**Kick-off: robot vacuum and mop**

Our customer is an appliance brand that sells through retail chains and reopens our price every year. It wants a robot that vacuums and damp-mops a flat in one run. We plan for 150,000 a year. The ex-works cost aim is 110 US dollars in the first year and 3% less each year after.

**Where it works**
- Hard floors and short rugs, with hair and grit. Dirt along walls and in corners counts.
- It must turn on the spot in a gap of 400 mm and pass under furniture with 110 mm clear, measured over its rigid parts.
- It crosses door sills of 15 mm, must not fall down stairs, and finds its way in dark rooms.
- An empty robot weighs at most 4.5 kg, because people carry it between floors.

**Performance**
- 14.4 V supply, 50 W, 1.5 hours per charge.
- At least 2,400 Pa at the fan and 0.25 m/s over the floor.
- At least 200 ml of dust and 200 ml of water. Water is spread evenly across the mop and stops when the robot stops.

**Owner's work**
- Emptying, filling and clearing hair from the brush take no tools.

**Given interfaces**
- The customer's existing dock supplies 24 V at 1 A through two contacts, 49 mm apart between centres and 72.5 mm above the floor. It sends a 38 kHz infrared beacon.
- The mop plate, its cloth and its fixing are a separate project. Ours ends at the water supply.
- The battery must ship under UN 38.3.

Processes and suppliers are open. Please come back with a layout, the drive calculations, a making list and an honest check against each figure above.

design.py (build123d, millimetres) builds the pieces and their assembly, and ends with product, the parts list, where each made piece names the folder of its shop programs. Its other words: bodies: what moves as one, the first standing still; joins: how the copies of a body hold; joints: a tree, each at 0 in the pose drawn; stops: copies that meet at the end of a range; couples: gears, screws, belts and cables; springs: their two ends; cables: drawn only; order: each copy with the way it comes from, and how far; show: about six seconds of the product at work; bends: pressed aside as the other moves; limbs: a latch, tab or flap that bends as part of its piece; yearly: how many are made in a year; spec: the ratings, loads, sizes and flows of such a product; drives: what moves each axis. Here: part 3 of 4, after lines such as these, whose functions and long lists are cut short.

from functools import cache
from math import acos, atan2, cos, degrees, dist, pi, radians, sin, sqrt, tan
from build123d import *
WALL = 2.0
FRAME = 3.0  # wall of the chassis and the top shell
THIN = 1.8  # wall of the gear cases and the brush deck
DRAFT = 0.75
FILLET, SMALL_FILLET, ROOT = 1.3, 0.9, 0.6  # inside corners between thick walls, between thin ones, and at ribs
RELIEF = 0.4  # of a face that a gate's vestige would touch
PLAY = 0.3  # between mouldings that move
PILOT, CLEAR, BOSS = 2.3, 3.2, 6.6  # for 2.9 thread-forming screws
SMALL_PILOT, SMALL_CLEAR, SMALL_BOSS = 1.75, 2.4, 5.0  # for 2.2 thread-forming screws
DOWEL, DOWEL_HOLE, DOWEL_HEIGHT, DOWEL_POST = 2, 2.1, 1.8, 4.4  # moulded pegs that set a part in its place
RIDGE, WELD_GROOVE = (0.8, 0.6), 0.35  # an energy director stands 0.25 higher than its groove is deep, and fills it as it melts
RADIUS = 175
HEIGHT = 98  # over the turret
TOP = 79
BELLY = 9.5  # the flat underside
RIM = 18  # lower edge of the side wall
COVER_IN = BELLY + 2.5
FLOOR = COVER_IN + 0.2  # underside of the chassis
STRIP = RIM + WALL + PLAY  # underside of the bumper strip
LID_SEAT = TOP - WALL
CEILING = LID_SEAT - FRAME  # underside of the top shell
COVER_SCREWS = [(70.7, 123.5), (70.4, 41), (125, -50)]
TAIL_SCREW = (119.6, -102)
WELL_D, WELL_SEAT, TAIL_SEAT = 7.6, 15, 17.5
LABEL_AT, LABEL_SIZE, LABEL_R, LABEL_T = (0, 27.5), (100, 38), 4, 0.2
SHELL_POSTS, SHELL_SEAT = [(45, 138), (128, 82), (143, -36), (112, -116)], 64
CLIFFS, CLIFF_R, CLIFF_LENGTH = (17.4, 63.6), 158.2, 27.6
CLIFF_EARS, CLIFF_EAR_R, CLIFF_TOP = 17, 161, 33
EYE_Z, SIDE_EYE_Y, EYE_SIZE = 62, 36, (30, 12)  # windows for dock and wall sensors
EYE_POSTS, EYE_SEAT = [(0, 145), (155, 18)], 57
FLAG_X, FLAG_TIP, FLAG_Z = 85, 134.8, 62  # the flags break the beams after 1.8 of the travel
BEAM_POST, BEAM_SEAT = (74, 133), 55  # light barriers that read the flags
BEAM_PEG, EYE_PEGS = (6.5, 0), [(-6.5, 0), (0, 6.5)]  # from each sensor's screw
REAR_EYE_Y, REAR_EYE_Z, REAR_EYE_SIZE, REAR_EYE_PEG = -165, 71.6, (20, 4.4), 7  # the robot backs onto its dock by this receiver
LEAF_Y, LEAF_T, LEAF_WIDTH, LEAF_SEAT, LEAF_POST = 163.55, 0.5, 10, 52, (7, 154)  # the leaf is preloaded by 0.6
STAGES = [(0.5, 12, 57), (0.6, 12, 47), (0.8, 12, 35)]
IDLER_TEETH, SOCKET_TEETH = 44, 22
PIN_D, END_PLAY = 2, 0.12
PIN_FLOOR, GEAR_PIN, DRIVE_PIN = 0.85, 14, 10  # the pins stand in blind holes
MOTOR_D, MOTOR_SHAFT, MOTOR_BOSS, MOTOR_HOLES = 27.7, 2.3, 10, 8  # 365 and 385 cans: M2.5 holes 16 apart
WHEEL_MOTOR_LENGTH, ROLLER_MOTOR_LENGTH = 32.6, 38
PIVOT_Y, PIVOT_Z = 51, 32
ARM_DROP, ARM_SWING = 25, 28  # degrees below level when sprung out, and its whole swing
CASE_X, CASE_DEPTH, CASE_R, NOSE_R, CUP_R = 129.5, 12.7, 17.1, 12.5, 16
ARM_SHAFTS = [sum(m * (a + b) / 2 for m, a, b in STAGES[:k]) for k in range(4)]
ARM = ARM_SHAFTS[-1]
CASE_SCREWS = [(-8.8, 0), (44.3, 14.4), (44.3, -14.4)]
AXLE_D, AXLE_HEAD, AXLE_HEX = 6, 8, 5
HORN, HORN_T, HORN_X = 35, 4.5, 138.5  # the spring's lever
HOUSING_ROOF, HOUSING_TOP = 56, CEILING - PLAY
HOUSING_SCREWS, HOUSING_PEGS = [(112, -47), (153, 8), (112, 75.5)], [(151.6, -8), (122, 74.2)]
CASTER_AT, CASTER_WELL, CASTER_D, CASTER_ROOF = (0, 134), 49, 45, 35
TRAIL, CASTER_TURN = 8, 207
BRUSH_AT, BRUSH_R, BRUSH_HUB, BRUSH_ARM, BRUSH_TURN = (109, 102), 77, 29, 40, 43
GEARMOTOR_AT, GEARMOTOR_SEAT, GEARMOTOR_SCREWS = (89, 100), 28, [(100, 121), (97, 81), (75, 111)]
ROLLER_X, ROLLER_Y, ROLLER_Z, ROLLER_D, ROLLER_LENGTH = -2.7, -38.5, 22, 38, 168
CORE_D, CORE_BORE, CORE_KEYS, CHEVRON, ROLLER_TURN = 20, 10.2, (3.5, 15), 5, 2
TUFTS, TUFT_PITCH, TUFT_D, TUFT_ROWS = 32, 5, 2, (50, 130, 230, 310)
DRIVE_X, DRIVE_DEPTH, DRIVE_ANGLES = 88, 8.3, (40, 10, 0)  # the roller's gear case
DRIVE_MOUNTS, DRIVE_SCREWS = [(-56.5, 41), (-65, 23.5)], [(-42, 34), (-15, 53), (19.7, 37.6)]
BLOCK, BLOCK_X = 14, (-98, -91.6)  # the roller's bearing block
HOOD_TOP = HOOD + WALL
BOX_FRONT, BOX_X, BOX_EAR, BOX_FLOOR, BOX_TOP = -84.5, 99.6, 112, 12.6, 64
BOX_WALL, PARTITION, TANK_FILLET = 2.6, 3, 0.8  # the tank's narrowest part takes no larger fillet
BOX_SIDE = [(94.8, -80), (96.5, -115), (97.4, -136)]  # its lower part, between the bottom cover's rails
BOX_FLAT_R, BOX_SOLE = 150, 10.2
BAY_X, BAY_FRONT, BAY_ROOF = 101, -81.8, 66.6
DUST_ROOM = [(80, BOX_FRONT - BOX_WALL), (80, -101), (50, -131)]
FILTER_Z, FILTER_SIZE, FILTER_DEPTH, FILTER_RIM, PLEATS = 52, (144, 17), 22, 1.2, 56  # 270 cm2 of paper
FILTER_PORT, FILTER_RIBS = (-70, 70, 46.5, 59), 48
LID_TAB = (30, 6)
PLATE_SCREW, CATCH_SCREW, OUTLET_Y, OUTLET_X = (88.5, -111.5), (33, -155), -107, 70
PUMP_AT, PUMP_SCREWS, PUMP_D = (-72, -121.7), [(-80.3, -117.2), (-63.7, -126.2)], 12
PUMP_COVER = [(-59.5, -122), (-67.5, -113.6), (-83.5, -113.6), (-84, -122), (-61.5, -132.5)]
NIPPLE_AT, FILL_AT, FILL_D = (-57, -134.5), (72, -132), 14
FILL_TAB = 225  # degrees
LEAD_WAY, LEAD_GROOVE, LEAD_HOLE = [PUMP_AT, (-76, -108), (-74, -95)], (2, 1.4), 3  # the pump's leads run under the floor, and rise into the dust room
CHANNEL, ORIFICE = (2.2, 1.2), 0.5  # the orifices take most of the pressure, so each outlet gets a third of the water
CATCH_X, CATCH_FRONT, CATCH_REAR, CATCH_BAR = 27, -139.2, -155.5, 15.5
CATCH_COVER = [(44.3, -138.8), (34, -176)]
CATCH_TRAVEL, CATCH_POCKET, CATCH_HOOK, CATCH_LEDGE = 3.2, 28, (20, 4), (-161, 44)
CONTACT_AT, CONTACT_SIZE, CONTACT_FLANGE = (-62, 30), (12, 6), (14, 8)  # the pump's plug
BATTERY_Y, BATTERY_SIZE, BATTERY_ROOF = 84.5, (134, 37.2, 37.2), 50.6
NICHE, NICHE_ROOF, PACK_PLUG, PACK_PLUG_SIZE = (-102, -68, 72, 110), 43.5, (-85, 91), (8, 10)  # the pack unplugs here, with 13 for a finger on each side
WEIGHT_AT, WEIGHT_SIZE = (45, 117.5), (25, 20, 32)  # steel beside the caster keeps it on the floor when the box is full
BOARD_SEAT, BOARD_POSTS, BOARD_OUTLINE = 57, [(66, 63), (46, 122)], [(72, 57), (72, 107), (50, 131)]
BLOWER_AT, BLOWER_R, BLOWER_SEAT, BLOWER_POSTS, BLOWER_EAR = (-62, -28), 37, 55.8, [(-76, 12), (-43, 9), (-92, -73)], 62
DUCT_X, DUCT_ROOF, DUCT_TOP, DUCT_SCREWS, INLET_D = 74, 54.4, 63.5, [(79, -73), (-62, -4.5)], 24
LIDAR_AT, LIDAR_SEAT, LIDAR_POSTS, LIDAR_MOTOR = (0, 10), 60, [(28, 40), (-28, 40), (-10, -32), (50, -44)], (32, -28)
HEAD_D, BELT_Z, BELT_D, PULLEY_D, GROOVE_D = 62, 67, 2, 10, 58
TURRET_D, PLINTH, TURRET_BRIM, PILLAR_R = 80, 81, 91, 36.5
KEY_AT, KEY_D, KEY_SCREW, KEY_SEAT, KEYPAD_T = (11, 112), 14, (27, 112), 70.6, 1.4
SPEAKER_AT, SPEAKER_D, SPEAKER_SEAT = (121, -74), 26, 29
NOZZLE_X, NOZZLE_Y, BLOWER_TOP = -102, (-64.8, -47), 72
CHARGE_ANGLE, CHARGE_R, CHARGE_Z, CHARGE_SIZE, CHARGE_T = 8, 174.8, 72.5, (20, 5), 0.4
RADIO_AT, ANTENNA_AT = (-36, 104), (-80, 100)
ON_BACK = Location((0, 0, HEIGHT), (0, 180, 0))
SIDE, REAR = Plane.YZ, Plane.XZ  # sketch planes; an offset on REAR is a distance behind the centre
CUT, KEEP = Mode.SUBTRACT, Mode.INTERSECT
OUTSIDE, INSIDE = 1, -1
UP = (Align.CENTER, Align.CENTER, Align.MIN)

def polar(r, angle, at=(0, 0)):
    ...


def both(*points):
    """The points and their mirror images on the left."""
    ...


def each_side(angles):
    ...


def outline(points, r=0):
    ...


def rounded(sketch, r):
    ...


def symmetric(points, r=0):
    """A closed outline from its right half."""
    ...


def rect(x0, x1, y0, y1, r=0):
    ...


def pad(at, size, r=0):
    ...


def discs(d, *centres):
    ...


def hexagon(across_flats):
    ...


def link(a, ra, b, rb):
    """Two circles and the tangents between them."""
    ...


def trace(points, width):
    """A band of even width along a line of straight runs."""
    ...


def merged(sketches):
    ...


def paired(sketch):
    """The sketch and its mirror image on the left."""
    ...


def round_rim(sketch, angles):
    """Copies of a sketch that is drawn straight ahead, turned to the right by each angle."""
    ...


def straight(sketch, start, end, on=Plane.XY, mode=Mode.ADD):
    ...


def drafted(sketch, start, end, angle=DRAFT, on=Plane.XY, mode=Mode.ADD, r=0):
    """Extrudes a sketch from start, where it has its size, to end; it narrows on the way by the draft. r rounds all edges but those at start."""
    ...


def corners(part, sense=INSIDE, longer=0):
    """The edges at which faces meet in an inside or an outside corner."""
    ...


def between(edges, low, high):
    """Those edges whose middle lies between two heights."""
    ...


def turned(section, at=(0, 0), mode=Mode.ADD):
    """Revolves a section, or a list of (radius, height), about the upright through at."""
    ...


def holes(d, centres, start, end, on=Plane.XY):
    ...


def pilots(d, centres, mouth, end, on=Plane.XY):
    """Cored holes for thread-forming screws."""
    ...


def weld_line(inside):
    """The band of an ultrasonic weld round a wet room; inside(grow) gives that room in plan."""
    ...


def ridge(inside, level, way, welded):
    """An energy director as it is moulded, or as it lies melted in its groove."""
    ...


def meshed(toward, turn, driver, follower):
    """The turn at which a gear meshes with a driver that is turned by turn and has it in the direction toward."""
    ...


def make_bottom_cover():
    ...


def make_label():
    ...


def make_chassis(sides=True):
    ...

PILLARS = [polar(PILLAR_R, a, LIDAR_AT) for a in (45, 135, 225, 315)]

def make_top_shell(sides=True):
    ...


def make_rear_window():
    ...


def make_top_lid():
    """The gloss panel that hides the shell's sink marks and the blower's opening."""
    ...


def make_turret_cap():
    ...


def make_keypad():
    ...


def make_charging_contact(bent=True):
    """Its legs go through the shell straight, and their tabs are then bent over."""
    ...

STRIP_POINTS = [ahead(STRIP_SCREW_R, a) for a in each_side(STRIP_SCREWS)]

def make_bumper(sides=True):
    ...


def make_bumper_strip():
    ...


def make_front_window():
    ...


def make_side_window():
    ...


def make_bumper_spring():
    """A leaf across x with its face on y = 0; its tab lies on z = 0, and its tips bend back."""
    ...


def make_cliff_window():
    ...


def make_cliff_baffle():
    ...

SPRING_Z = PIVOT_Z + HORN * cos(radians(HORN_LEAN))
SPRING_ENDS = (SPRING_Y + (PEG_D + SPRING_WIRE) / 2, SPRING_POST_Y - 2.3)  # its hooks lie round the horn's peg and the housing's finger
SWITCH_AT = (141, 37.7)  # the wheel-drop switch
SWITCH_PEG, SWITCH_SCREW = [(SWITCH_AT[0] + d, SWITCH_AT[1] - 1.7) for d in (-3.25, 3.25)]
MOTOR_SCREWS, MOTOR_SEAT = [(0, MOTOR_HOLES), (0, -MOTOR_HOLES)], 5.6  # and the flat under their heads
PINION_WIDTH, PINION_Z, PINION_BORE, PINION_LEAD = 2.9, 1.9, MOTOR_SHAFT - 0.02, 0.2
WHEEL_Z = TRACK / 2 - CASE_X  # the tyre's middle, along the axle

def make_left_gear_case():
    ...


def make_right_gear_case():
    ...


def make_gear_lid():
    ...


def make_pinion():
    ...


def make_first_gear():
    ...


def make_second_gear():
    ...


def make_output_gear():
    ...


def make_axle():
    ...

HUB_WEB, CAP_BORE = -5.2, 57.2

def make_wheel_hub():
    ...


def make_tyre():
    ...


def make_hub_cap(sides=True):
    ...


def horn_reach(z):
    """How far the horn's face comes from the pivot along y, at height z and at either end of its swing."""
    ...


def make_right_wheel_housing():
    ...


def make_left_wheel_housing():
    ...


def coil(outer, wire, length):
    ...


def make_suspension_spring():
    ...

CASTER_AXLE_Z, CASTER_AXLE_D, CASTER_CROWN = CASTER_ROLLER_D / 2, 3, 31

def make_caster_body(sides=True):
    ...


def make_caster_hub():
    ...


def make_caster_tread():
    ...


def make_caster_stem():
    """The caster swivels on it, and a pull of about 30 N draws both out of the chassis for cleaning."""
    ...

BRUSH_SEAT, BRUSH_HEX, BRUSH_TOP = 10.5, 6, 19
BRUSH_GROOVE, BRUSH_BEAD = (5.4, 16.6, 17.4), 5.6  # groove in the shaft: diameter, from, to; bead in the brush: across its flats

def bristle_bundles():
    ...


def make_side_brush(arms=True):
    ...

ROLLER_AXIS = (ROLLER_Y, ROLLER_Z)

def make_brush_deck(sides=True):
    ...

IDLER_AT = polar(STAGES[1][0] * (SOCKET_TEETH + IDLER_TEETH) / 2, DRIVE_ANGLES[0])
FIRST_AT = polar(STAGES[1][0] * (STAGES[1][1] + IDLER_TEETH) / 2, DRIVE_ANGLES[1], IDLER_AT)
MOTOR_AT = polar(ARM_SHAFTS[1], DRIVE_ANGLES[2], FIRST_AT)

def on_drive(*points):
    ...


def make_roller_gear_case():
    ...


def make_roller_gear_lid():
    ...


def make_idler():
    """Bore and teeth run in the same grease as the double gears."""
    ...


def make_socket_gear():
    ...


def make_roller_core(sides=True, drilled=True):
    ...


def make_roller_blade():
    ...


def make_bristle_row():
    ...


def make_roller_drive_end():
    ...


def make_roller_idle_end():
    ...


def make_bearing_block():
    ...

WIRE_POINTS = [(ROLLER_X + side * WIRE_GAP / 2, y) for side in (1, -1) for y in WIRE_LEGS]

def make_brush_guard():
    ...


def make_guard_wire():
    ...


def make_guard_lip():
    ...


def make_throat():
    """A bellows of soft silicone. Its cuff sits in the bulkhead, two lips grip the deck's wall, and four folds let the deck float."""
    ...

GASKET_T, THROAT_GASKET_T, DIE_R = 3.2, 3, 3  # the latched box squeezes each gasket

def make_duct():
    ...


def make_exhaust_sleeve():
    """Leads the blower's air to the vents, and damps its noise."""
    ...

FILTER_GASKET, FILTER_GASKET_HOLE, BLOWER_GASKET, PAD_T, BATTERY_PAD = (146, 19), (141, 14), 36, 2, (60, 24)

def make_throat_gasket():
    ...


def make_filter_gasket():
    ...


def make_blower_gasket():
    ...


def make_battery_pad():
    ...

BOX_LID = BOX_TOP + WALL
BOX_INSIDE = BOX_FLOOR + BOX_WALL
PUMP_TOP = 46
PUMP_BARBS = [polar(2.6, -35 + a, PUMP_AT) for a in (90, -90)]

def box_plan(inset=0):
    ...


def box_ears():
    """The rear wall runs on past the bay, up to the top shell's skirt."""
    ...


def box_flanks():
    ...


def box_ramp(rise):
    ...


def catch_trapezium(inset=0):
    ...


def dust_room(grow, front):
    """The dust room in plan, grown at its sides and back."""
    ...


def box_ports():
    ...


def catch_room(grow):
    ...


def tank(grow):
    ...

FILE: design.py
def make_box_body(sides=True):
    guides = paired(rect(CATCH_X - 2.5, CATCH_X + 2, CATCH_REAR - 2.9, CATCH_REAR - 0.3))
    screws = [*both(PLATE_SCREW, CATCH_SCREW), *PUMP_SCREWS]
    with BuildPart() as box:
        drafted(box_plan() + box_ears() - catch_room(0) + guides, BOX_TOP, BOX_FLOOR, 0.55)
        fillet(corners(box.part), SMALL_FILLET)
        drafted(box_flanks(), BOX_FLOOR, STRIP, mode=CUT)  # it rides on the bottom cover's rails
        with BuildPart(mode=CUT):  # the ramp under its rear edge
            turned(box_ramp(0))
            drafted(catch_trapezium() + paired(rect(57, 58.6, -165, -130)), BOX_FLOOR, TOP, -DRAFT, mode=CUT)
        with BuildPart(mode=CUT) as rooms:  # the tank and the dust room, less what stands in them
            drafted(box_plan(BOX_WALL) - catch_room(BOX_WALL), BOX_TOP, BOX_INSIDE, 0.55)
            drafted(dust_room(PARTITION, -80) - dust_room(0, -70), BOX_FLOOR, BOX_TOP, 0.55, mode=CUT)
            drafted(paired(rect(FILTER_RIBS - 1, FILTER_RIBS + 1, BOX_FRONT - 14, BOX_FRONT - 1)), BOX_FLOOR, FILTER_Z - FILTER_SIZE[1] / 2 - 0.1, 0.55, mode=CUT)  # bear the filter
            with BuildPart(mode=CUT):
                turned(box_ramp(BOX_WALL))
                drafted(catch_trapezium(BOX_WALL), BOX_FLOOR, TOP, -DRAFT, mode=CUT)
            (x0, y0), *_, (x1, _) = BOX_SIDE
            drafted(paired(outline([(x0 - BOX_WALL, y0), (x1 - BOX_WALL, -150), (120, -150), (120, y0)])), BOX_FLOOR, STRIP + BOX_WALL, mode=CUT)
            for k, r in enumerate((TANK_FILLET, FILLET)):
                fillet(between(corners(rooms.solids().sort_by(Axis.Y)[k], OUTSIDE), 0, BOX_TOP - 1), r)
            with BuildPart(mode=CUT) as well:  # the pump's dry well is closed above
                straight(discs(PUMP_D + 10, PUMP_AT), BOX_FLOOR, BOX_INSIDE)
                drafted(discs(PUMP_D + 5.2, PUMP_AT), BOX_FLOOR, PUMP_TOP + BOX_WALL, 0.55)
                fillet(corners(well.part), TANK_FILLET)
            drafted(discs(SMALL_BOSS + 0.4, *screws) + trace([PUMP_SCREWS[1], polar(4, 45, PUMP_SCREWS[1])], 4), BOX_FLOOR, 21, mode=CUT)
            drafted(discs(4.6, NIPPLE_AT), BOX_FLOOR, 21, mode=CUT)  # the outlet hose is pushed into this socket
        drafted(discs(PUMP_D + 1.1, PUMP_AT), BOX_FLOOR, PUMP_TOP + TANK_FILLET, mode=CUT, r=TANK_FILLET)
        drafted(discs(PUMP_D - 3, PUMP_AT), PUMP_TOP + TANK_FILLET, PUMP_TOP)  # the pump lies against this pad
        holes(2.3, PUMP_BARBS, PUMP_TOP, PUMP_TOP + BOX_WALL)  # each hose is squeezed between its barb and this hole, and seals it
        drafted(trace(LEAD_WAY, LEAD_GROOVE[0]), BOX_FLOOR, BOX_FLOOR + LEAD_GROOVE[1], mode=CUT)
        holes(LEAD_HOLE, LEAD_WAY[-1:], BOX_FLOOR, BOX_INSIDE)
        straight(weld_line(tank), BOX_TOP, BOX_TOP - WELD_GROOVE, mode=CUT)
        straight(weld_line(water_ways), BOX_FLOOR, BOX_FLOOR + WELD_GROOVE, mode=CUT)
        pilots(SMALL_PILOT, screws, BOX_FLOOR, 19.5)
        pilots(2, [NIPPLE_AT], BOX_FLOOR, 22)
        if sides:
            add(box_ports(), mode=CUT)
    return box.part


def make_box_top(welded=True):
    nail = polar(16, FILL_TAB, FILL_AT)  # room to lift the plug's tab
    with BuildPart() as top:
        straight(box_plan() + box_ears() - dust_room(1.1, -80), BOX_TOP, BOX_LID)
        straight(rounded(box_plan(BOX_WALL + 0.1), TANK_FILLET) - box_plan(BOX_WALL + 1.3) - rect(-84, 84, -100, -80) - rect(-32, 32, -180, -100), BOX_TOP, BOX_TOP - 1.5)  # locating lip
        drafted(link(FILL_AT, FILL_D / 2 + 4, nail, 6.3), BOX_TOP, BOX_TOP - WALL)
        drafted(link(FILL_AT, FILL_D / 2 + 2.3, nail, 4.5), BOX_LID, BOX_TOP, mode=CUT)
        holes(FILL_D, [FILL_AT], BOX_TOP - WALL, BOX_TOP)
        straight(pad((0, CATCH_FRONT - 2.6), (CATCH_HOOK[0] + 0.8, CATCH_HOOK[1] + 0.5)), BOX_TOP, BOX_LID, mode=CUT)
        ridge(tank, BOX_TOP, -1, welded)
    return top.part


DUST_MOUTH, LID_SKIRT = (BOX_TOP - BOX_FLOOR) * tan(radians(0.55)), 2.8  # the partition's draft widens the room
SEAL_BAND, SEAL_LIP, SEAL_T = (-2.4, -1.6), 0.25, 0.7  # from the mouth's wall


def dust_mouth(grow):
    return dust_room(DUST_MOUTH + grow, DUST_ROOM[0][1] + grow)


@cache
def make_dust_lid():
    with BuildPart() as lid:
        straight(dust_room(0.9, BOX_FRONT) + pad((0, BOX_FRONT), (LID_TAB[0], 2 * LID_TAB[1]), 2), BOX_TOP, BOX_LID)  # a thumb lifts it by the tab
        straight(dust_mouth(SEAL_BAND[0]) - dust_mouth(SEAL_BAND[0] - 1.4), BOX_TOP, BOX_TOP - LID_SKIRT)
    return lid.part


def make_lid_seal(lip=True):
    """A soft band round the dust lid's skirt; its thin lip bends against the wall of the dust room."""
    foot = BOX_TOP - LID_SKIRT
    with BuildPart() as seal:
        straight(dust_mouth(SEAL_BAND[1]), foot, BOX_TOP)
        if lip:
            straight(rounded(dust_mouth(SEAL_LIP), FILLET + SEAL_LIP), foot, foot + SEAL_T)
        straight(dust_mouth(SEAL_BAND[0]), foot, BOX_TOP, mode=CUT)
    return seal.part


def make_fill_plug():
    with BuildPart() as plug:
        r = FILL_D / 2
        turned([(0, WALL - 0.1), (r + 1.9, WALL - 0.1), (r + 2, 0), (r + 0.35, 0), (r + 0.3, -4), (r - 0.6, -5), (r - 1.9, -5), (r - 2, 0), (0, 0)])
        drafted(link(polar(r, FILL_TAB), 3.5, polar(12, FILL_TAB), 3) - discs(FILL_D + 1), 0, WALL - 0.1)
        holes(0.6, [(0, 0)], 0, WALL)
    return plug.part


FLAP_SIZE, FLAP_T, FLAP_ROOT = (70, 22), 0.1, 7
OUTLETS = [(0, OUTLET_Y), *both((OUTLET_X, OUTLET_Y))]
BOX_GATE, PUMP_COVER_GATE = (0, -97), (PUMP_AT[0] - 2, PUMP_COVER[1][1] - 0.2)


def make_inlet_flap():
    with BuildPart() as flap:
        straight(pad((0, 0), FLAP_SIZE, DIE_R), 0, FLAP_T)
    return flap.part


def water_ways(grow=0):
    """The feed runs to the middle and forks there, so the three outlets lie about equally far from the pump."""
    fork, width = OUTLET_X / 2, CHANNEL[0] + 2 * grow
    lines = [[NIPPLE_AT, (-47, -127), (0, -127), (0, -118)], [(-fork, OUTLET_Y), (-fork, -118), (fork, -118), (fork, OUTLET_Y)], both((OUTLET_X, OUTLET_Y))]
    return merged(trace(line, width) for line in lines)


def make_channel_plate(welded=True, drilled=True):
    beads = [[(-86, -88), (-86, -97.8), (86, -97.8), (86, -88)], [(4, -97.8), (4, OUTLET_Y + 3.4)],
             [(-53, -131), (-54, -118), (54, -118), (53, -131), (47, -132), (43, -127), (-43, -127), (-47, -132), (-53, -131)]]
    with BuildPart() as plate:
        straight(rect(-BOX_X, BOX_X, CATCH_COVER[0][1] + 0.2, BOX_FRONT - 0.5) & discs(2 * BOX_FLAT_R) - box_flanks(), BOX_SOLE, BOX_FLOOR)
        loop = trace(both((OUTLET_X, OUTLET_Y)), 9.4) - trace(both((OUTLET_X, OUTLET_Y)), 4.4)
        straight(merged([loop, *(trace(line, 2.5) for line in beads)]), BOX_SOLE, BOX_SOLE - 1.2)
        straight(water_ways(), BOX_FLOOR, BOX_FLOOR - CHANNEL[1], mode=CUT)
        ridge(water_ways, BOX_FLOOR, 1, welded)
        straight(outline(PUMP_COVER, 2.5), 0, BOX_FLOOR, mode=CUT)
        holes(1.4, OUTLETS, BELLY, BOX_SOLE + 0.2)
        holes(6, [BOX_GATE], BOX_FLOOR - RELIEF, BOX_FLOOR)  # under the body's gate
        straight(pad(PUMP_COVER_GATE, (4, 2 * (RELIEF + 0.2))), BOX_FLOOR - 1.4, BOX_FLOOR, mode=CUT)  # beside the pump cover's gate
        if drilled:
            holes(ORIFICE, OUTLETS, BELLY, BOX_FLOOR)
        holes(5, both(PLATE_SCREW), BELLY, BOX_FLOOR - 1.2)
        holes(SMALL_CLEAR, both(PLATE_SCREW), BELLY, BOX_FLOOR)
    return plate.part


def make_pump_cover():
    with BuildPart() as cover:
        with BuildSketch(Plane.XY.offset(BOX_SOLE)):
            add(outline(PUMP_COVER, 2.5))
            offset(amount=-0.2)
        extrude(amount=BOX_FLOOR - BOX_SOLE)
        straight(discs(10, PUMP_AT) - discs(7, PUMP_AT) - trace(LEAD_WAY[:2], 2.6), BOX_FLOOR, BOX_INSIDE)  # bears the pump
        holes(9.5, [PUMP_AT], BOX_SOLE, BOX_SOLE + 0.5)
        holes(4.6, PUMP_SCREWS, BELLY, BOX_FLOOR - 1.2)
        holes(SMALL_CLEAR, PUMP_SCREWS, BELLY, BOX_FLOOR)
    return cover.part


CATCH_SPRINGS, CATCH_SPRING_D, CATCH_SPRING_WIRE = both((CATCH_BAR, (CATCH_FRONT + CATCH_REAR) / 2)), 5, 0.4


def make_catch_cover():
    with BuildPart() as cover:
        straight(catch_trapezium() & discs(2 * RADIUS), BELLY, BOX_FLOOR)
        windows = rect(-CATCH_X + 0.5, CATCH_X - 0.5, CATCH_REAR + 1, CATCH_FRONT - 1.6, 1) + rect(-23, 23, -169, CATCH_REAR - 2, 1)
        straight(windows - paired(rect(CATCH_BAR - 1, CATCH_BAR + 1, -180, -130)) - discs(CATCH_SPRING_D + 0.6, *CATCH_SPRINGS), BELLY, BOX_FLOOR, mode=CUT)
        straight(discs(CATCH_SPRING_D - 1.2, *CATCH_SPRINGS), BOX_FLOOR, BOX_FLOOR + 2.5)
        holes(5.6, both(CATCH_SCREW), BELLY, BOX_FLOOR - 1.2)
        holes(SMALL_CLEAR, both(CATCH_SCREW), BELLY, BOX_FLOOR)
    return cover.part


def make_box_catch():
    """Slides up and down in the box's back; a finger presses its ledge down, and the hook leaves the bay's roof."""
    foot, (rear, ledge) = BOX_FLOOR + CATCH_TRAVEL, CATCH_LEDGE
    width, depth = CATCH_HOOK
    back = CATCH_FRONT - 0.4 - depth
    with BuildPart() as catch:
        drafted(rect(-CATCH_X - 0.2, CATCH_X + 0.2, CATCH_REAR - 0.2, CATCH_FRONT + 0.2, 1), ledge, foot, 0.55)
        drafted(rect(-23, 23, rear, CATCH_REAR + 3, 2), ledge, ledge - FRAME)
        fillet(corners(catch.part, longer=20), SMALL_FILLET)
        with BuildPart(mode=CUT) as hollow:
            drafted(rect(-CATCH_X + THIN, CATCH_X - THIN, CATCH_REAR + THIN, back - 0.3, 1), ledge, foot + WALL, 0.55)
            drafted(paired(rect(3.2, 5, CATCH_REAR, CATCH_FRONT)), foot, ledge, 0.55, mode=CUT)  # ribs carry the thumb close to the hook
            fillet(between(corners(hollow.part, OUTSIDE), 0, ledge - 1), ROOT)
            drafted(discs(CATCH_SPRING_D + 4, *CATCH_SPRINGS), foot, CATCH_POCKET + THIN, mode=CUT)
        drafted(discs(CATCH_SPRING_D + 0.9, *CATCH_SPRINGS), foot, CATCH_POCKET, mode=CUT)
        drafted(rect(-width / 2 - 5, width / 2 + 5, back - 0.2, CATCH_FRONT - 0.1), ledge, BOX_TOP, 0.55)  # its shoulders stop it
        drafted(rect(-width / 2, width / 2, back, CATCH_FRONT - 0.4), BOX_TOP, BAY_ROOF + 1.7, 0.55)
        straight(outline([(CATCH_FRONT, BOX_LID + 0.1), (CATCH_FRONT, TOP), (back + 0.5, TOP), (back + 0.5, BAY_ROOF + 1.75)]), -width, width, SIDE, CUT)  # lead-in of 30 degrees
    return catch.part


def make_catch_spring():
    return coil(CATCH_SPRING_D, CATCH_SPRING_WIRE, CATCH_POCKET - BOX_FLOOR)


# ---------------------------------------------------------------- circuit boards

BOARD_T, SMALL_BOARD_T = 1.6, 1.0
CLIFF_BOARD, CLIFF_BOARD_HOLES = (-20, 20, -2.8, 5.2), both((CLIFF_EARS, 0))
KEY_BOARD, KEY_BOARD_HOLES = (62, 36), both((KEY_SCREW[0], 0))
ENCODER_D, ENCODER_BORE, TAB_HOLE, MOTOR_TABS = 25, 3.4, 1.2, both((9.5, 0))


def bare_board(shape, thickness, d, centres):
    with BuildPart() as board:
        extrude(shape, thickness)
        holes(d, centres, 0, thickness)
    return board.part


def make_main_board():
    return bare_board(symmetric(BOARD_OUTLINE), BOARD_T, SMALL_CLEAR, both(*BOARD_POSTS))


def make_button_board():
    return bare_board(pad((0, 0), KEY_BOARD), BOARD_T, SMALL_CLEAR, KEY_BOARD_HOLES)


def make_cliff_board():
    return bare_board(rect(*CLIFF_BOARD), SMALL_BOARD_T, SMALL_CLEAR, CLIFF_BOARD_HOLES)


def make_encoder_board():
    return bare_board(discs(ENCODER_D) - discs(ENCODER_BORE), SMALL_BOARD_T, TAB_HOLE, MOTOR_TABS)


# ---------------------------------------------------------------- bought parts


def make_screw(d, length, tapping=True):
    """A pan head screw with a cross recess."""
    head, high = {1.9: (3.6, 1.58), 2.2: (4.2, 1.83), 2.9: (5.5, 2.41), 2.5: (5, 2.1), 3: (5.6, 2.4)}[d]
    point = (0.1 * d, 0.8 * d) if tapping else (0.38 * d, 0.12 * d)
    with BuildPart() as screw:
        turned([(0, -length), (point[0], -length), (d / 2, point[1] - length), (d / 2, 0), (head / 2, 0), (head / 2, 0.55 * high), (0.32 * head, high), (0, high)])
        straight(pad((0, 0), (0.56 * head, 0.14 * head)) + pad((0, 0), (0.14 * head, 0.56 * head)), high, 0.4 * high, mode=CUT)
    return screw.part


def make_ring(outer, bore, height):
    with BuildPart() as ring:
        straight(discs(outer) - discs(bore), 0, height)
    return ring.part


def make_dowel(d, length):
    with BuildPart() as dowel:
        Cylinder(d / 2, length, align=UP)
        chamfer(dowel.edges().filter_by(GeomType.CIRCLE), d / 10)
    return dowel.part


def make_knurled_pin(d, length, knurl):
    with BuildPart() as pin:
        add(make_dowel(d, length))
        straight(discs(d + 0.05), *knurl)  # over the knurl's crests
    return pin.part


def make_motor(length):
    """A brushed can motor with its face on z = 0."""
    with BuildPart() as motor:
        straight(discs(MOTOR_D), 0, -length)
        chamfer(motor.edges().filter_by(GeomType.CIRCLE), 0.6)
        straight(discs(MOTOR_BOSS), 0, 1.5)
        straight(discs(MOTOR_BOSS), -length, -length - 1.5)
        straight(discs(1.1, *MOTOR_TABS), -length, -length - 3.4)
        holes(19.6, [(0, 0)], -5, -length + 4)
        holes(MOTOR_SHAFT + 0.06, [(0, 0)], 2, -length - 2)
        holes(2.5, MOTOR_SCREWS, 0, -4.2)
    return motor.part

def make_armature(length, tail):
    with BuildPart() as rotor:
        straight(discs(MOTOR_SHAFT), PINION_Z + PINION_WIDTH, -length - tail)
        straight(discs(6), -5.1, -length + 4.1)
        straight(discs(19), -7, -length + 10)
    return rotor.part


def make_gearmotor():
    with BuildPart() as unit:
        straight(link(BRUSH_AT, 11.5, GEARMOTOR_AT, 15), GEARMOTOR_SEAT, GEARMOTOR_SEAT + 11)
        straight(merged(trace([at, GEARMOTOR_AT], 7) for at in GEARMOTOR_SCREWS), GEARMOTOR_SEAT, GEARMOTOR_SEAT + WALL)
        straight(discs(14, BRUSH_AT), GEARMOTOR_SEAT, BRUSH_TOP + 1.5)
        straight(discs(24.4, GEARMOTOR_AT), GEARMOTOR_SEAT + 11, GEARMOTOR_SEAT + 41)
        holes(8.1, [BRUSH_AT], BRUSH_TOP, GEARMOTOR_SEAT + 3)
        holes(19, [BRUSH_AT], GEARMOTOR_SEAT + 3, GEARMOTOR_SEAT + 8)
        holes(CLEAR, GEARMOTOR_SCREWS, GEARMOTOR_SEAT, GEARMOTOR_SEAT + WALL)
    return unit.part


def make_gearmotor_shaft():
    with BuildPart() as shaft:
        straight(hexagon(BRUSH_HEX), BRUSH_SEAT, BRUSH_TOP + 0.3)
        straight(discs(8), BRUSH_TOP + 0.3, GEARMOTOR_SEAT + 3.1)
        straight(discs(18), GEARMOTOR_SEAT + 3.1, GEARMOTOR_SEAT + 7.9)
        straight(discs(10) - discs(BRUSH_GROOVE[0]), *BRUSH_GROOVE[1:], mode=CUT)  # the side brush snaps in here
    return shaft.part


def make_blower():
    scroll = lambda inset: discs(2 * (BLOWER_R - inset), BLOWER_AT) + rect(NOZZLE_X - inset, BLOWER_AT[0], NOZZLE_Y[0] + inset, NOZZLE_Y[1] - inset)
    with BuildPart() as blower:
        straight(scroll(0), BLOWER_SEAT, BLOWER_TOP)
        straight(merged(trace([at, BLOWER_AT], 8) for at in BLOWER_POSTS), BLOWER_EAR, BLOWER_EAR + WALL)
        straight(scroll(1.5), BLOWER_SEAT + 1.5, BLOWER_TOP - 1.5, mode=CUT)
        straight(pad(BLOWER_AT, (30, 30), 4), BLOWER_TOP, BLOWER_TOP + 4)
        straight(discs(20, BLOWER_AT), BLOWER_TOP - 1, 64)  # stator
        holes(INLET_D, [BLOWER_AT], BLOWER_SEAT, BLOWER_SEAT + 2)
        holes(3.06, [BLOWER_AT], 60, BLOWER_TOP + 1)
        holes(5.4, [BLOWER_AT], BLOWER_TOP + 1, BLOWER_TOP + 2.6)
        holes(CLEAR, BLOWER_POSTS, BLOWER_EAR, BLOWER_EAR + WALL)
    return blower.part


def make_impeller():
    with BuildPart() as impeller:
        turned([(0, 62), (5, 62), (11.5, 63), (12.5, 68.5), (29, 68.5), (29, 69.8), (10.4, 69.8), (10.4, 63.8), (1.5, 63.8), (1.5, BLOWER_TOP + 1.1), (2.5, BLOWER_TOP + 1.1), (2.5, BLOWER_TOP + 2.4), (0, BLOWER_TOP + 2.4)])
        straight(round_rim(trace([(14, 0), (20, 6), (23.5, 15.5)], 1), range(0, 360, 40)), 68.6, BLOWER_SEAT + 2.5)
    return impeller.part


def make_lidar_base():
    with BuildPart() as base:
        straight(merged([link(LIDAR_AT, 32, LIDAR_MOTOR, 14), *(trace([at, LIDAR_AT], 9) for at in LIDAR_POSTS)]), LIDAR_SEAT, LIDAR_SEAT + WALL)
        straight(discs(56, LIDAR_AT), LIDAR_SEAT, LIDAR_SEAT - 6)
        straight(discs(24.4, LIDAR_MOTOR), LIDAR_SEAT, LIDAR_SEAT - 13)
        turned([(0, LIDAR_SEAT), (18.5, LIDAR_SEAT), (18.5, 64), (12.5, 64), (12.5, 71), (15, 71), (15, 73), (0, 73)], LIDAR_AT)
        holes(2.06, [LIDAR_MOTOR], LIDAR_SEAT - 4, LIDAR_SEAT + WALL)
        holes(15, [LIDAR_MOTOR], LIDAR_SEAT - 10, LIDAR_SEAT - 4)
        holes(CLEAR, LIDAR_POSTS, LIDAR_SEAT, LIDAR_SEAT + WALL)
    return base.part


def grooved(r):
    """The edge of a pulley of pitch radius r for the round belt."""
    half = BELT_D / 2
    return [(r + half, BELT_Z - 2 * half), (r + half, BELT_Z - half), (r - half, BELT_Z - half), (r - half, BELT_Z + half), (r + half, BELT_Z + half), (r + half, BELT_Z + 2 * half)]


def make_lidar_head():
    eye = (PLINTH + TURRET_BRIM) / 2
    with BuildPart() as head:
        turned([(12.55, 64.1), (20, 64.1), *grooved(GROOVE_D / 2), (HEAD_D / 2, BELT_Z + 3), (HEAD_D / 2, HEIGHT - 6), (HEAD_D / 2 - 2, HEIGHT - 4), (0, HEIGHT - 4), (0, 73.3), (15.3, 73.3), (15.3, 70.9), (12.55, 70.9)])
        straight(discs(6, (-14, eye)) + discs(8, (12, eye)), -20, -35, REAR, CUT)  # laser and lens
    return head.part


def make_lidar_pulley():
    with BuildPart() as pulley:
        turned([(0, LIDAR_SEAT - 9.9), (7, LIDAR_SEAT - 9.9), (7, LIDAR_SEAT - 4.1), (1, LIDAR_SEAT - 4.1), (1, BELT_Z - BELT_D), *grooved(PULLEY_D / 2), (0, BELT_Z + BELT_D)])
    return pulley.part


def make_lidar_belt():
    loop = lambda grow: link(LIDAR_AT, GROOVE_D / 2 + grow, LIDAR_MOTOR, PULLEY_D / 2 + grow)
    with BuildPart() as belt:
        straight(loop(BELT_D / 2) - loop(-BELT_D / 2), BELT_Z - BELT_D / 2 + 0.1, BELT_Z + BELT_D / 2 - 0.1)
        fillet(belt.edges().group_by(Axis.Z)[0] + belt.edges().group_by(Axis.Z)[-1], 0.7)
    return belt.part


def make_battery():
    """Eight 18650 cells, two by two and two long, in a sleeve with their protection board."""
    length, width, height = BATTERY_SIZE
    with BuildPart() as pack:
        straight(discs(width / 2, *[(y * width / 4, height / 2 + z * height / 4) for y in (1, -1) for z in (1, -1)]) + pad((0, height / 2), (width - 5, height / 2)) + pad((0, height / 2), (width / 2, height - 5)), -length / 2, length / 2, SIDE)
    return pack.part


def make_battery_plug():
    """The pack's plug in the harness's socket, which has a flange under the niche's roof and two latches over it."""
    (x, y), (width, length), over = PACK_PLUG, PACK_PLUG_SIZE, NICHE_ROOF + FRAME + 0.1
    with BuildPart() as plug:
        straight(pad(PACK_PLUG, PACK_PLUG_SIZE), 30, 50)
        straight(pad(PACK_PLUG, (width + 3, length + 3)), NICHE_ROOF - 1.2, NICHE_ROOF)
        straight(outline([(y - length / 2 - 0.7, over), (y + length / 2 + 0.7, over), (y + length / 2 - 0.1, over + 2.5), (y - length / 2 + 0.1, over + 2.5)]), x - 2, x + 2, SIDE)
    return plug.part


def make_drop_switch():
    """A detector switch lying on its side. It trips with its lever 7 from its holes; the sprung-out horn presses 1.4 further, of the 2.5 that it allows."""
    z, (x, y) = HOUSING_ROOF, SWITCH_AT
    tip = PIVOT_Y - horn_reach(z + 4.7) + 0.1
    with BuildPart() as switch:
        straight(pad(SWITCH_AT, (12.8, 6.5)), z, z + 5.8)
        straight(outline([(x + 6, y + 3), (x + 6, y + 3.4), (x - 6, tip), (x - 6, tip - 0.3), (x + 3, y + 3)]), z + 1.1, z + 4.7)
        holes(2, [SWITCH_PEG, SWITCH_SCREW], z, z + 5.8)
    return switch.part


def make_infrared_sensor():
    """Its ear is screwed down at the origin, and it looks along +y."""
    with BuildPart() as sensor:
        straight(rect(-11, 11, 4, 11, 1), 0, 10)
        straight(trace([(0, 0), (0, 5)], 7) + trace([(0, 0), EYE_PEGS[0]], 5), 0, WALL)
        straight(discs(4.5, (-5, 5), (5, 5)), -11, -12, REAR)
        holes(CLEAR, [(0, 0)], 0, WALL)
        holes(DOWEL_HOLE, EYE_PEGS[:1], 0, WALL)
    return sensor.part


def make_rear_receiver():
    """A flat twin receiver on two pegs; it looks along -y."""
    with BuildPart() as sensor:
        straight(pad((0, 0), (20, 7), 1), 0, 4)
        straight(discs(2.6, (-4, 2), (4, 2)), 3.5, 4.3, REAR)
        holes(DOWEL_HOLE, both((REAR_EYE_PEG, 0)), 0, WALL)
    return sensor.part


def make_wall_sensor():
    """Its ear is screwed down at the origin, and it looks along +x."""
    along = SIDE_EYE_Y - EYE_POSTS[1][1]
    with BuildPart() as sensor:
        straight(rect(-4, 4, along - 11, along + 11, 1), 0, 10)
        straight(trace([(0, 0), (0, along - 8)], 7), 0, WALL)
        straight(discs(4.5, (along - 5, 5), (along + 5, 5)), 4, 5, SIDE)
        holes(CLEAR, [(0, 0)], 0, WALL)
        holes(DOWEL_HOLE, EYE_PEGS[1:], 0, WALL)
    return sensor.part


def make_light_barrier():
    """A slotted interrupter with its ear at the origin and its slot along y."""
    slot = FLAG_X - BEAM_POST[0]
    with BuildPart() as barrier:
        straight(rect(slot - 6.5, slot + 6.5, -2.5, 2.5), 0, 12)
        straight(trace([(0, 0), (slot - 4, 0)], 5), 0, WALL)
        straight(rect(slot - 2.5, slot + 2.5, -3, 3), 4, 12, mode=CUT)
        holes(CLEAR, [(0, 0)], 0, WALL)
        holes(DOWEL_HOLE, [BEAM_PEG], 0, WALL)
    return barrier.part


def make_antenna():
    with BuildPart() as antenna:
        straight(pad(ANTENNA_AT, (9, 36), 1), CEILING, CEILING - 0.4)
    return antenna.part


def make_speaker():
    with BuildPart() as speaker:
        turned([(0, -3.5), (7, -3.5), (7, -1), (SPEAKER_D / 2 - 2.5, 0), (SPEAKER_D / 2, 0), (SPEAKER_D / 2, 2.5), (SPEAKER_D / 2 - 1.5, 2.5), (4, 0.8), (0, 1.6)])
    return speaker.part


def make_spring_pins():
    with BuildPart() as pins:
        straight(pad(CONTACT_AT, CONTACT_SIZE, 1), 77.5, -BAY_FRONT + 0.6, REAR)
        straight(pad(CONTACT_AT, CONTACT_FLANGE, 1), -BAY_FRONT + 0.6, -BAY_FRONT + 1.2, REAR)
        straight(discs(1.6, *[(CONTACT_AT[0] + d, CONTACT_AT[1]) for d in (-2.5, 2.5)]), -BAY_FRONT, -BOX_FRONT - 0.55, REAR)  # at half of their 2 mm stroke
    return pins.part


def make_pump_contacts():
    with BuildPart() as pads:
        straight(pad(CONTACT_AT, CONTACT_SIZE, 1), -BOX_FRONT + 0.05, -BOX_FRONT + 4, REAR)
        straight(pad(CONTACT_AT, CONTACT_FLANGE, 1), -BOX_FRONT - 0.55, -BOX_FRONT + 0.05, REAR)
    return pads.part


def make_pump():
    with BuildPart() as pump:
        straight(discs(PUMP_D, PUMP_AT), BOX_INSIDE, PUMP_TOP)
        straight(discs(1.8, *PUMP_BARBS), PUMP_TOP, PUMP_TOP + 4)
    return pump.part


def make_potting():
    """A drop of resin round the pump's leads keeps the dust room airtight."""
    with BuildPart() as potting:
        straight(discs(LEAD_HOLE, LEAD_WAY[-1]) - discs(1.4, LEAD_WAY[-1]), BOX_FLOOR + LEAD_GROOVE[1], BOX_INSIDE)
    return potting.part


def make_filter():
    width, height = FILTER_SIZE
    front, back, window = BOX_FRONT - 0.2, BOX_FRONT - FILTER_DEPTH, pad((0, FILTER_Z), (width - 4, height - 3), 1)
    crests = [(-width / 2 + 1 + k * (width - 2) / (2 * PLEATS), front - 0.4 if k % 2 else back + 4) for k in range(2 * PLEATS + 1)]
    with BuildPart() as cassette:
        straight(pad((0, FILTER_Z), FILTER_SIZE, 2) - window, -front, -back, REAR)
        straight(pad((0, FILTER_Z), (width + 2.4, height + 2.4), 3.2) - window, -front, -BOX_FRONT + FILTER_RIM, REAR)
        straight(outline([*crests, *[(x, y - 3.6) for x, y in reversed(crests)]]), FILTER_Z - height / 2 + 1, FILTER_Z + height / 2 - 1)
        straight(pad((0, FILTER_Z), (2, height - 2)), -front, -front + 1, REAR)
        straight(pad((0, FILTER_Z + 0.7), (2, 10)), -front, -front - 9, REAR)  # pull tab
    return cassette.part


def make_counterweight():
    with BuildPart() as weight:
        Box(*WEIGHT_SIZE, align=UP)
    return weight.part


# ---------------------------------------------------------------- places

FLIP = Rot(180, 0, 0)
ARMS = [ON_BACK * Plane((side * CASE_X, PIVOT_Y, PIVOT_Z), (0, -cos(radians(ARM_DROP)), -sin(radians(ARM_DROP))), (side, 0, 0)).location for side in (1, -1)]
FIRST_TURN = meshed(0, 0, *STAGES[0][1:])
SECOND_TURN = meshed(0, FIRST_TURN, *STAGES[1][1:])
AXLE_TURN = meshed(0, SECOND_TURN, *STAGES[2][1:])
AXLES = [arm * Pos(ARM, 0) * Rot(0, 0, AXLE_TURN) for arm in ARMS]
WHEELS = [axle * Pos(0, 0, WHEEL_Z) for axle in AXLES]
ENCODER_Z = -WHEEL_MOTOR_LENGTH - 1.5
ENCODERS = [arm * Pos(0, 0, ENCODER_Z) * FLIP * Rot(0, 0, turn) for arm, turn in zip(ARMS, (0, 180))]

DRIVE = ON_BACK * Plane((DRIVE_X, *ROLLER_AXIS), (0, 1, 0), (1, 0, 0)).location
IDLER_TURN = meshed(DRIVE_ANGLES[0], ROLLER_TURN, SOCKET_TEETH, IDLER_TEETH)
DRIVE_FIRST_TURN = meshed(DRIVE_ANGLES[1], IDLER_TURN, IDLER_TEETH, STAGES[1][1])
DRIVE_PINION_TURN = meshed(DRIVE_ANGLES[2], DRIVE_FIRST_TURN, STAGES[0][2], STAGES[0][1])
ROLLER_MOTOR = DRIVE * Pos(*MOTOR_AT)
ROLLER = ON_BACK * Pos(ROLLER_X, *ROLLER_AXIS) * Rot(ROLLER_TURN, 0, 0)
ROLLER_ENDS = [ROLLER * Plane((side * ROLLER_LENGTH / 2, 0, 0), (0, 1, 0), (side, 0, 0)).location for side in (1, -1)]
BEARING_BLOCK = ON_BACK * Plane((BLOCK_X[1], *ROLLER_AXIS), (0, 1, 0), (-1, 0, 0)).location

CASTER = ON_BACK * Pos(*CASTER_AT) * Rot(0, 0, CASTER_TURN)
CASTER_ROLLER = CASTER * Pos(TRAIL, 0, CASTER_AXLE_Z) * Rot(90, 0, 0)
SIDE_BRUSH = ON_BACK * Pos(*BRUSH_AT) * Rot(0, 0, BRUSH_TURN)
CLIFF_PLACES = [ON_BACK * Rot(0, 0, -a) for a in each_side(CLIFFS)]
CONTACTS = [ON_BACK * Rot(0, 0, angle) * Pos(0, -CHARGE_R, CHARGE_Z) * Rot(-90, 0, 0) for angle in each_side([CHARGE_ANGLE])]
FLAP = ON_BACK * Pos(0, BOX_FRONT - BOX_WALL - 0.33, 30.5) * Rot(90 - 0.55, 0, 0)


def down(points, z):
    """Places for screws that are driven from the robot's top, with their heads on the level z."""
    return [ON_BACK * Pos(x, y, z) for x, y in points]


def up(points, z):
    return [place * FLIP for place in down(points, z)]


if __name__ == "__main__":
    long_screw, screw, switch_screw = make_screw(2.9, 13), make_screw(2.9, 9.5), make_screw(1.9, 9.5)
    long_small_screw, small_screw = make_screw(2.2, 9.5), make_screw(2.2, 6.5)
    motor_screw, axle_screw = make_screw(2.5, 5, False), make_screw(3, 6, False)
    wheel_race, wheel_ring = make_ring(8.2, AXLE_D, 5), make_ring(13, 8.66, 5)
    roller_race, roller_ring = make_ring(5.6, 4, 4), make_ring(9, 6, 4)
    pinion, first_gear, second_gear, output_gear = make_pinion(), make_first_gear(), make_second_gear(), make_output_gear()
    gear_lid, axle, tyre, hub_cap, spring = make_gear_lid(), make_axle(), make_tyre(), make_hub_cap(), make_suspension_spring()
    wheel_motor, wheel_rotor, magnet, encoder = make_motor(WHEEL_MOTOR_LENGTH), make_armature(WHEEL_MOTOR_LENGTH, 6.5), make_ring(10, MOTOR_SHAFT + 0.04, 2), make_encoder_board()
    gear_pin, drive_pin, washer = make_dowel(PIN_D, GEAR_PIN), make_dowel(PIN_D, DRIVE_PIN), make_ring(7, 3.2, 0.5)
    cliff_window, cliff_board, contact, barrier, switch = make_cliff_window(), make_cliff_board(), make_charging_contact(), make_light_barrier(), make_drop_switch()
    spacer, baffle, weight = make_ring(8, AXLE_D + 0.1, 1), make_cliff_baffle(), make_counterweight()
    blade, bristle_row, wire, catch_spring = make_roller_blade(), make_bristle_row(), make_guard_wire(), make_catch_spring()
    small_bearings = [DRIVE * Pos(0, 0, DRIVE_DEPTH), BEARING_BLOCK]
    switch_places = [ON_BACK, ON_BACK * Pos(0, 0, 2 * HOUSING_ROOF + 5.8) * Rot(0, 180, 0)]
    assembly = Compound(children=[
        ON_BACK * make_chassis(),  # Chassis-1
        ON_BACK * make_bottom_cover(),  # Bottom cover-1
        ON_BACK * Pos(*LABEL_AT, BELLY + PLAY) * FLIP * make_label(),  # Label-1
        *[place * long_screw for place in up(both(*COVER_SCREWS), WELL_SEAT) + up(both(TAIL_SCREW), TAIL_SEAT)],  # Cover screw
        ON_BACK * make_top_shell(),  # Top shell-1
        *[place * long_screw for place in up(both(*SHELL_POSTS), SHELL_SEAT - FRAME)],  # Shell screw
        ON_BACK * Pos(0, 0, LID_SEAT) * make_top_lid(),  # Top lid-1
        ON_BACK * Pos(*LIDAR_AT) * make_turret_cap(),  # Turret cap-1
        *[place * long_small_screw for place in up(PILLARS, PLINTH - WALL)],  # Turret screw
        ON_BACK * Pos(0, KEY_AT[1], KEY_SEAT) * make_keypad(),  # Keypad-1
        ON_BACK * Pos(0, KEY_AT[1], KEY_SEAT - BOARD_T) * make_button_board(),  # Button board-1
        *[place * small_screw for place in up(both(KEY_SCREW), KEY_SEAT - BOARD_T)],  # Button screw
        *[place * contact for place in CONTACTS],  # Charging contact
        ON_BACK * make_rear_window(),  # Rear window-1
        ON_BACK * Pos(0, REAR_EYE_Y, BAY_ROOF + FRAME) * make_rear_receiver(),  # Rear receiver-1

        ON_BACK * make_bumper(),  # Bumper-1
        ON_BACK * make_bumper_strip(),  # Bumper strip-1
        *[place * small_screw for place in up(STRIP_POINTS, STRIP + 0.9)],  # Strip screw
        ON_BACK * make_front_window(),  # Front window-1
        ON_BACK * make_side_window(),  # Side window-1
        ON_BACK * Pos(0, LEAF_Y, LEAF_SEAT) * make_bumper_spring(),  # Bumper spring-1
        *[place * screw for place in down(both(LEAF_POST), LEAF_SEAT + LEAF_T)],  # Leaf screw
        *[ON_BACK * Pos(x, y, BEAM_SEAT) * Rot(0, 0, 0 if x > 0 else 180) * barrier for x, y in both(BEAM_POST)],  # Light barrier
        ON_BACK * Pos(*EYE_POSTS[0], EYE_SEAT) * make_infrared_sensor(),  # Dock receiver-1
        ON_BACK * Pos(*EYE_POSTS[1], EYE_SEAT) * make_wall_sensor(),  # Wall sensor-1
        *[place * screw for place in down(both(BEAM_POST), BEAM_SEAT + WALL) + down(EYE_POSTS, EYE_SEAT + WALL)],  # Sensor screw
        *[place * cliff_window for place in CLIFF_PLACES],  # Cliff window
        *[place * Pos(0.8, CLIFF_R + 1.5, RIM - 0.2) * SIDE.location * baffle for place in CLIFF_PLACES],  # Cliff baffle
        *[place * Pos(0, CLIFF_EAR_R, CLIFF_TOP) * cliff_board for place in CLIFF_PLACES],  # Cliff board
        *[place * Pos(x, y, CLIFF_TOP + SMALL_BOARD_T) * long_small_screw for place in CLIFF_PLACES for x, y in both((CLIFF_EARS, CLIFF_EAR_R))],  # Cliff screw

        ARMS[0] * make_right_gear_case(),  # Right gear case-1
        ARMS[1] * make_left_gear_case(),  # Left gear case-1
        *[arm * gear_lid for arm in ARMS],  # Gear lid
        *[arm * Pos(x, y, CASE_DEPTH + THIN) * long_small_screw for arm in ARMS for x, y in CASE_SCREWS],  # Case screw
        *[arm * wheel_motor for arm in ARMS],  # Wheel motor
        *[arm * wheel_rotor for arm in ARMS],  # Wheel armature
        *[place * Pos(x, y, THIN) * motor_screw for place in (*ARMS, ROLLER_MOTOR) for x, y in MOTOR_SCREWS],  # Motor screw
        *[place * encoder for place in ENCODERS],  # Encoder board
        *[arm * Pos(0, 0, ENCODER_Z - 5) * magnet for arm in ARMS],  # Encoder magnet
        *[place * Pos(0, 0, PINION_Z) * pinion for place in (*ARMS, ROLLER_MOTOR * Rot(0, 0, DRIVE_PINION_TURN))],  # Pinion
        *[arm * Pos(x, 0, PIN_FLOOR) * gear_pin for arm in ARMS for x in ARM_SHAFTS[1:3]],  # Gear pin
        *[arm * Pos(ARM_SHAFTS[1], 0) * Rot(0, 0, FIRST_TURN) * first_gear for arm in ARMS],  # First gear
        *[arm * Pos(ARM_SHAFTS[2], 0) * Rot(0, 0, SECOND_TURN) * second_gear for arm in ARMS],  # Second gear
        *[place * output_gear for place in AXLES],  # Output gear
        *[place * axle for place in AXLES],  # Axle
        *[place * Pos(0, 0, z) * wheel_race for place in AXLES for z in (-4, -10)],  # Wheel bearing inner
        *[place * Pos(0, 0, z) * wheel_ring for place in AXLES for z in (-4, -10)],  # Wheel bearing outer
        *[place * Pos(0, 0, -5) * spacer for place in AXLES],  # Bearing spacer
        *[wheel * make_wheel_hub() for wheel in WHEELS],  # Wheel hub
        *[wheel * tyre for wheel in WHEELS],  # Tyre
        *[wheel * Pos(0, 0, HUB_WEB) * FLIP * washer for wheel in WHEELS],  # Axle washer
        *[wheel * Pos(0, 0, HUB_WEB - 0.5) * FLIP * axle_screw for wheel in WHEELS],  # Axle screw
        *[wheel * hub_cap for wheel in WHEELS],  # Hub cap
        ON_BACK * make_right_wheel_housing(),  # Right wheel housing-1
        ON_BACK * make_left_wheel_housing(),  # Left wheel housing-1
        *[place * screw for place in down(both(*HOUSING_SCREWS), PIVOT_Z + WALL)],  # Housing screw
        *[ON_BACK * Pos(side * HORN_X, SPRING_ENDS[0], SPRING_Z) * Rot(90, 0, 0) * Rot(0, 0, 90) * spring for side in (1, -1)],  # Suspension spring
        *[place * switch for place in switch_places],  # Drop switch
        *[place * switch_screw for place in down(both(SWITCH_SCREW), HOUSING_ROOF + 5.8)],  # Switch screw

        CASTER * make_caster_body(),  # Caster body-1
        CASTER * make_caster_stem(),  # Caster stem-1
        CASTER_ROLLER * make_caster_hub(),  # Caster hub-1
        CASTER_ROLLER * make_caster_tread(),  # Caster tread-1
        CASTER_ROLLER * Pos(0, 0, -18) * make_knurled_pin(CASTER_AXLE_D, 36, (31, 35.5)),  # Caster axle-1

        ON_BACK * make_gearmotor(),  # Brush gearmotor-1
        SIDE_BRUSH * make_gearmotor_shaft(),  # Brush shaft-1
        *[place * screw for place in down(GEARMOTOR_SCREWS, GEARMOTOR_SEAT + WALL)],  # Gearmotor screw
        SIDE_BRUSH * make_side_brush(),  # Side brush-1
        *[SIDE_BRUSH * bundle for bundle in bristle_bundles()],  # Bristle bundle

        ON_BACK * make_brush_deck(),  # Brush deck-1
        DRIVE * make_roller_gear_case(),  # Roller gear case-1
        DRIVE * make_roller_gear_lid(),  # Roller gear lid-1
        *[DRIVE * Pos(x, y, z) * small_screw for points, z in ((DRIVE_SCREWS, DRIVE_DEPTH + THIN), (DRIVE_MOUNTS, THIN)) for x, y in on_drive(*points)],  # Drive screw
        ROLLER_MOTOR * make_motor(ROLLER_MOTOR_LENGTH),  # Roller motor-1
        ROLLER_MOTOR * make_armature(ROLLER_MOTOR_LENGTH, 1.5),  # Roller armature-1
        *[DRIVE * Pos(x, y, PIN_FLOOR) * drive_pin for x, y in (FIRST_AT, IDLER_AT)],  # Drive pin
        DRIVE * Pos(*FIRST_AT) * Rot(0, 0, DRIVE_FIRST_TURN) * first_gear,  # First gear-3
        DRIVE * Pos(*IDLER_AT) * Rot(0, 0, IDLER_TURN) * make_idler(),  # Idler-1
        DRIVE * Rot(0, 0, ROLLER_TURN) * make_socket_gear(),  # Socket gear-1
        *[place * roller_race for place in small_bearings],  # Roller bearing inner
        *[place * roller_ring for place in small_bearings],  # Roller bearing outer
        ROLLER * make_roller_core(),  # Roller core-1
        *[ROLLER * Rot(turn, 0, 0) * blade for turn in (0, 180)],  # Roller blade
        *[ROLLER * Rot(turn, 0, 0) * bristle_row for turn in TUFT_ROWS],  # Bristle row
        ROLLER_ENDS[0] * make_roller_drive_end(),  # Roller drive end-1
        ROLLER_ENDS[1] * make_roller_idle_end(),  # Roller idle end-1
        BEARING_BLOCK * Pos(0, 0, -8) * make_knurled_pin(4, 12, (0.5, 6)),  # Roller pin-1
        BEARING_BLOCK * make_bearing_block(),  # Bearing block-1
        ON_BACK * make_brush_guard(),  # Brush guard-1
        *[ON_BACK * Pos(x, 0) * wire for x, _ in WIRE_POINTS[::2]],  # Guard wire
        ON_BACK * make_guard_lip(),  # Guard lip-1
        ON_BACK * make_throat(),  # Throat-1

        ON_BACK * make_duct(),  # Duct-1
        *[place * screw for place in down(DUCT_SCREWS, HOOD_TOP + WALL)],  # Duct screw
        ON_BACK * Pos(0, BAY_FRONT - (FILTER_Z - FLOOR) * tan(radians(DRAFT)), FILTER_Z) * Rot(90 + DRAFT, 0, 0) * make_filter_gasket(),  # Filter gasket-1
        ON_BACK * Pos(*BLOWER_AT, DUCT_ROOF) * make_blower_gasket(),  # Blower gasket-1
        ON_BACK * make_blower(),  # Blower-1
        ON_BACK * Pos(*BLOWER_AT) * make_impeller(),  # Impeller-1
        *[place * screw for place in down(BLOWER_POSTS, BLOWER_EAR + WALL)],  # Blower screw
        ON_BACK * make_exhaust_sleeve(),  # Exhaust sleeve-1
        ON_BACK * make_lidar_base(),  # Lidar base-1
        ON_BACK * Pos(*LIDAR_AT) * make_lidar_head(),  # Lidar head-1
        ON_BACK * Pos(*LIDAR_MOTOR) * make_lidar_pulley(),  # Lidar pulley-1
        ON_BACK * make_lidar_belt(),  # Lidar belt-1
        *[place * screw for place in down(LIDAR_POSTS, LIDAR_SEAT + WALL)],  # Lidar screw
        ON_BACK * Pos(0, 0, BOARD_SEAT) * make_main_board(),  # Main board-1
        *[place * small_screw for place in down(both(*BOARD_POSTS), BOARD_SEAT + BOARD_T)],  # Board screw
        ON_BACK * Pos(0, BATTERY_Y, COVER_IN) * make_battery(),  # Battery-1
        ON_BACK * make_battery_plug(),  # Battery plug-1
        *[place * weight for place in down(both(WEIGHT_AT), FLOOR)],  # Counterweight
        ON_BACK * Pos(0, BATTERY_Y, BATTERY_ROOF - PAD_T) * make_battery_pad(),  # Battery pad-1
        ON_BACK * Pos(*SPEAKER_AT, SPEAKER_SEAT) * make_speaker(),  # Speaker-1
        ON_BACK * make_antenna(),  # Antenna-1
        ON_BACK * make_spring_pins(),  # Spring pins-1

        ON_BACK * make_box_body(),  # Box body-1
        ON_BACK * make_box_top(),  # Box top-1
        ON_BACK * make_dust_lid(),  # Dust lid-1
        ON_BACK * make_lid_seal(),  # Lid seal-1
        ON_BACK * make_potting(),  # Lead potting-1
        ON_BACK * Pos(*FILL_AT, BOX_TOP) * make_fill_plug(),  # Fill plug-1
        ON_BACK * make_filter(),  # Filter-1
        ON_BACK * Pos(0, BOX_FRONT - 0.62) * Rot(89.45, 0, 0) * Pos(0, 0, -THROAT_GASKET_T) * make_throat_gasket(),  # Throat gasket-1
        FLAP * make_inlet_flap(),  # Inlet flap-1
        ON_BACK * make_pump(),  # Pump-1
        ON_BACK * make_pump_contacts(),  # Pump contacts-1
        ON_BACK * make_pump_cover(),  # Pump cover-1
        ON_BACK * make_channel_plate(),  # Channel plate-1
        ON_BACK * make_box_catch(),  # Box catch-1
        *[place * catch_spring for place in down(CATCH_SPRINGS, BOX_FLOOR)],  # Catch spring
        ON_BACK * make_catch_cover(),  # Catch cover-1
        *[place * small_screw for place in up([*PUMP_SCREWS, *both(PLATE_SCREW, CATCH_SCREW)], BOX_FLOOR - 1.2)],  # Box screw
    ])


# ---------------------------------------------------------------- product


def spot(x, y, z):
    """An upright point, as it lies with the robot on its back."""
    return [-x, y, HEIGHT - z]


def way(x, y, z):
    return [-x, y, -z]


def local(place, x=0, y=0, z=0):
    return list((place * Pos(x, y, z)).position)


def local_way(place, x, y, z):
    return [b - a for a, b in zip(local(place), local(place, x, y, z))]


def copies(name, first, last=None):
    return [f"{name}-{k}" for k in (range(first, last + 1) if last else range(1, first + 1))]


def put(names, start=None, travel=40):
    names = [names] if isinstance(names, str) else names
    return {"put": names, "from": start, "travel": travel} if start else {"put": names}


def group(name, steps, start, travel):
    return [{"group": name, "steps": steps}, put("@" + name, start, travel)]


def made(material, finish, *names, **more):
    return {name: {"folder": name.lower().replace(" ", "_"), "material": material, "finish": finish, **more} for name in names}


def bought(what, *names, **more):
    return {name: {"bought": what, **more} for name in names}


def tapped(d, pitch, start, end):
    return {"male": False, "d": d, "pitch": pitch, "from": list(start), "to": list(end)}


def hinge(name, on, at, axis, **more):
    return {"name": name, "type": "hinge", "on": on, "moves": name, "at": at, "axis": axis, **more}
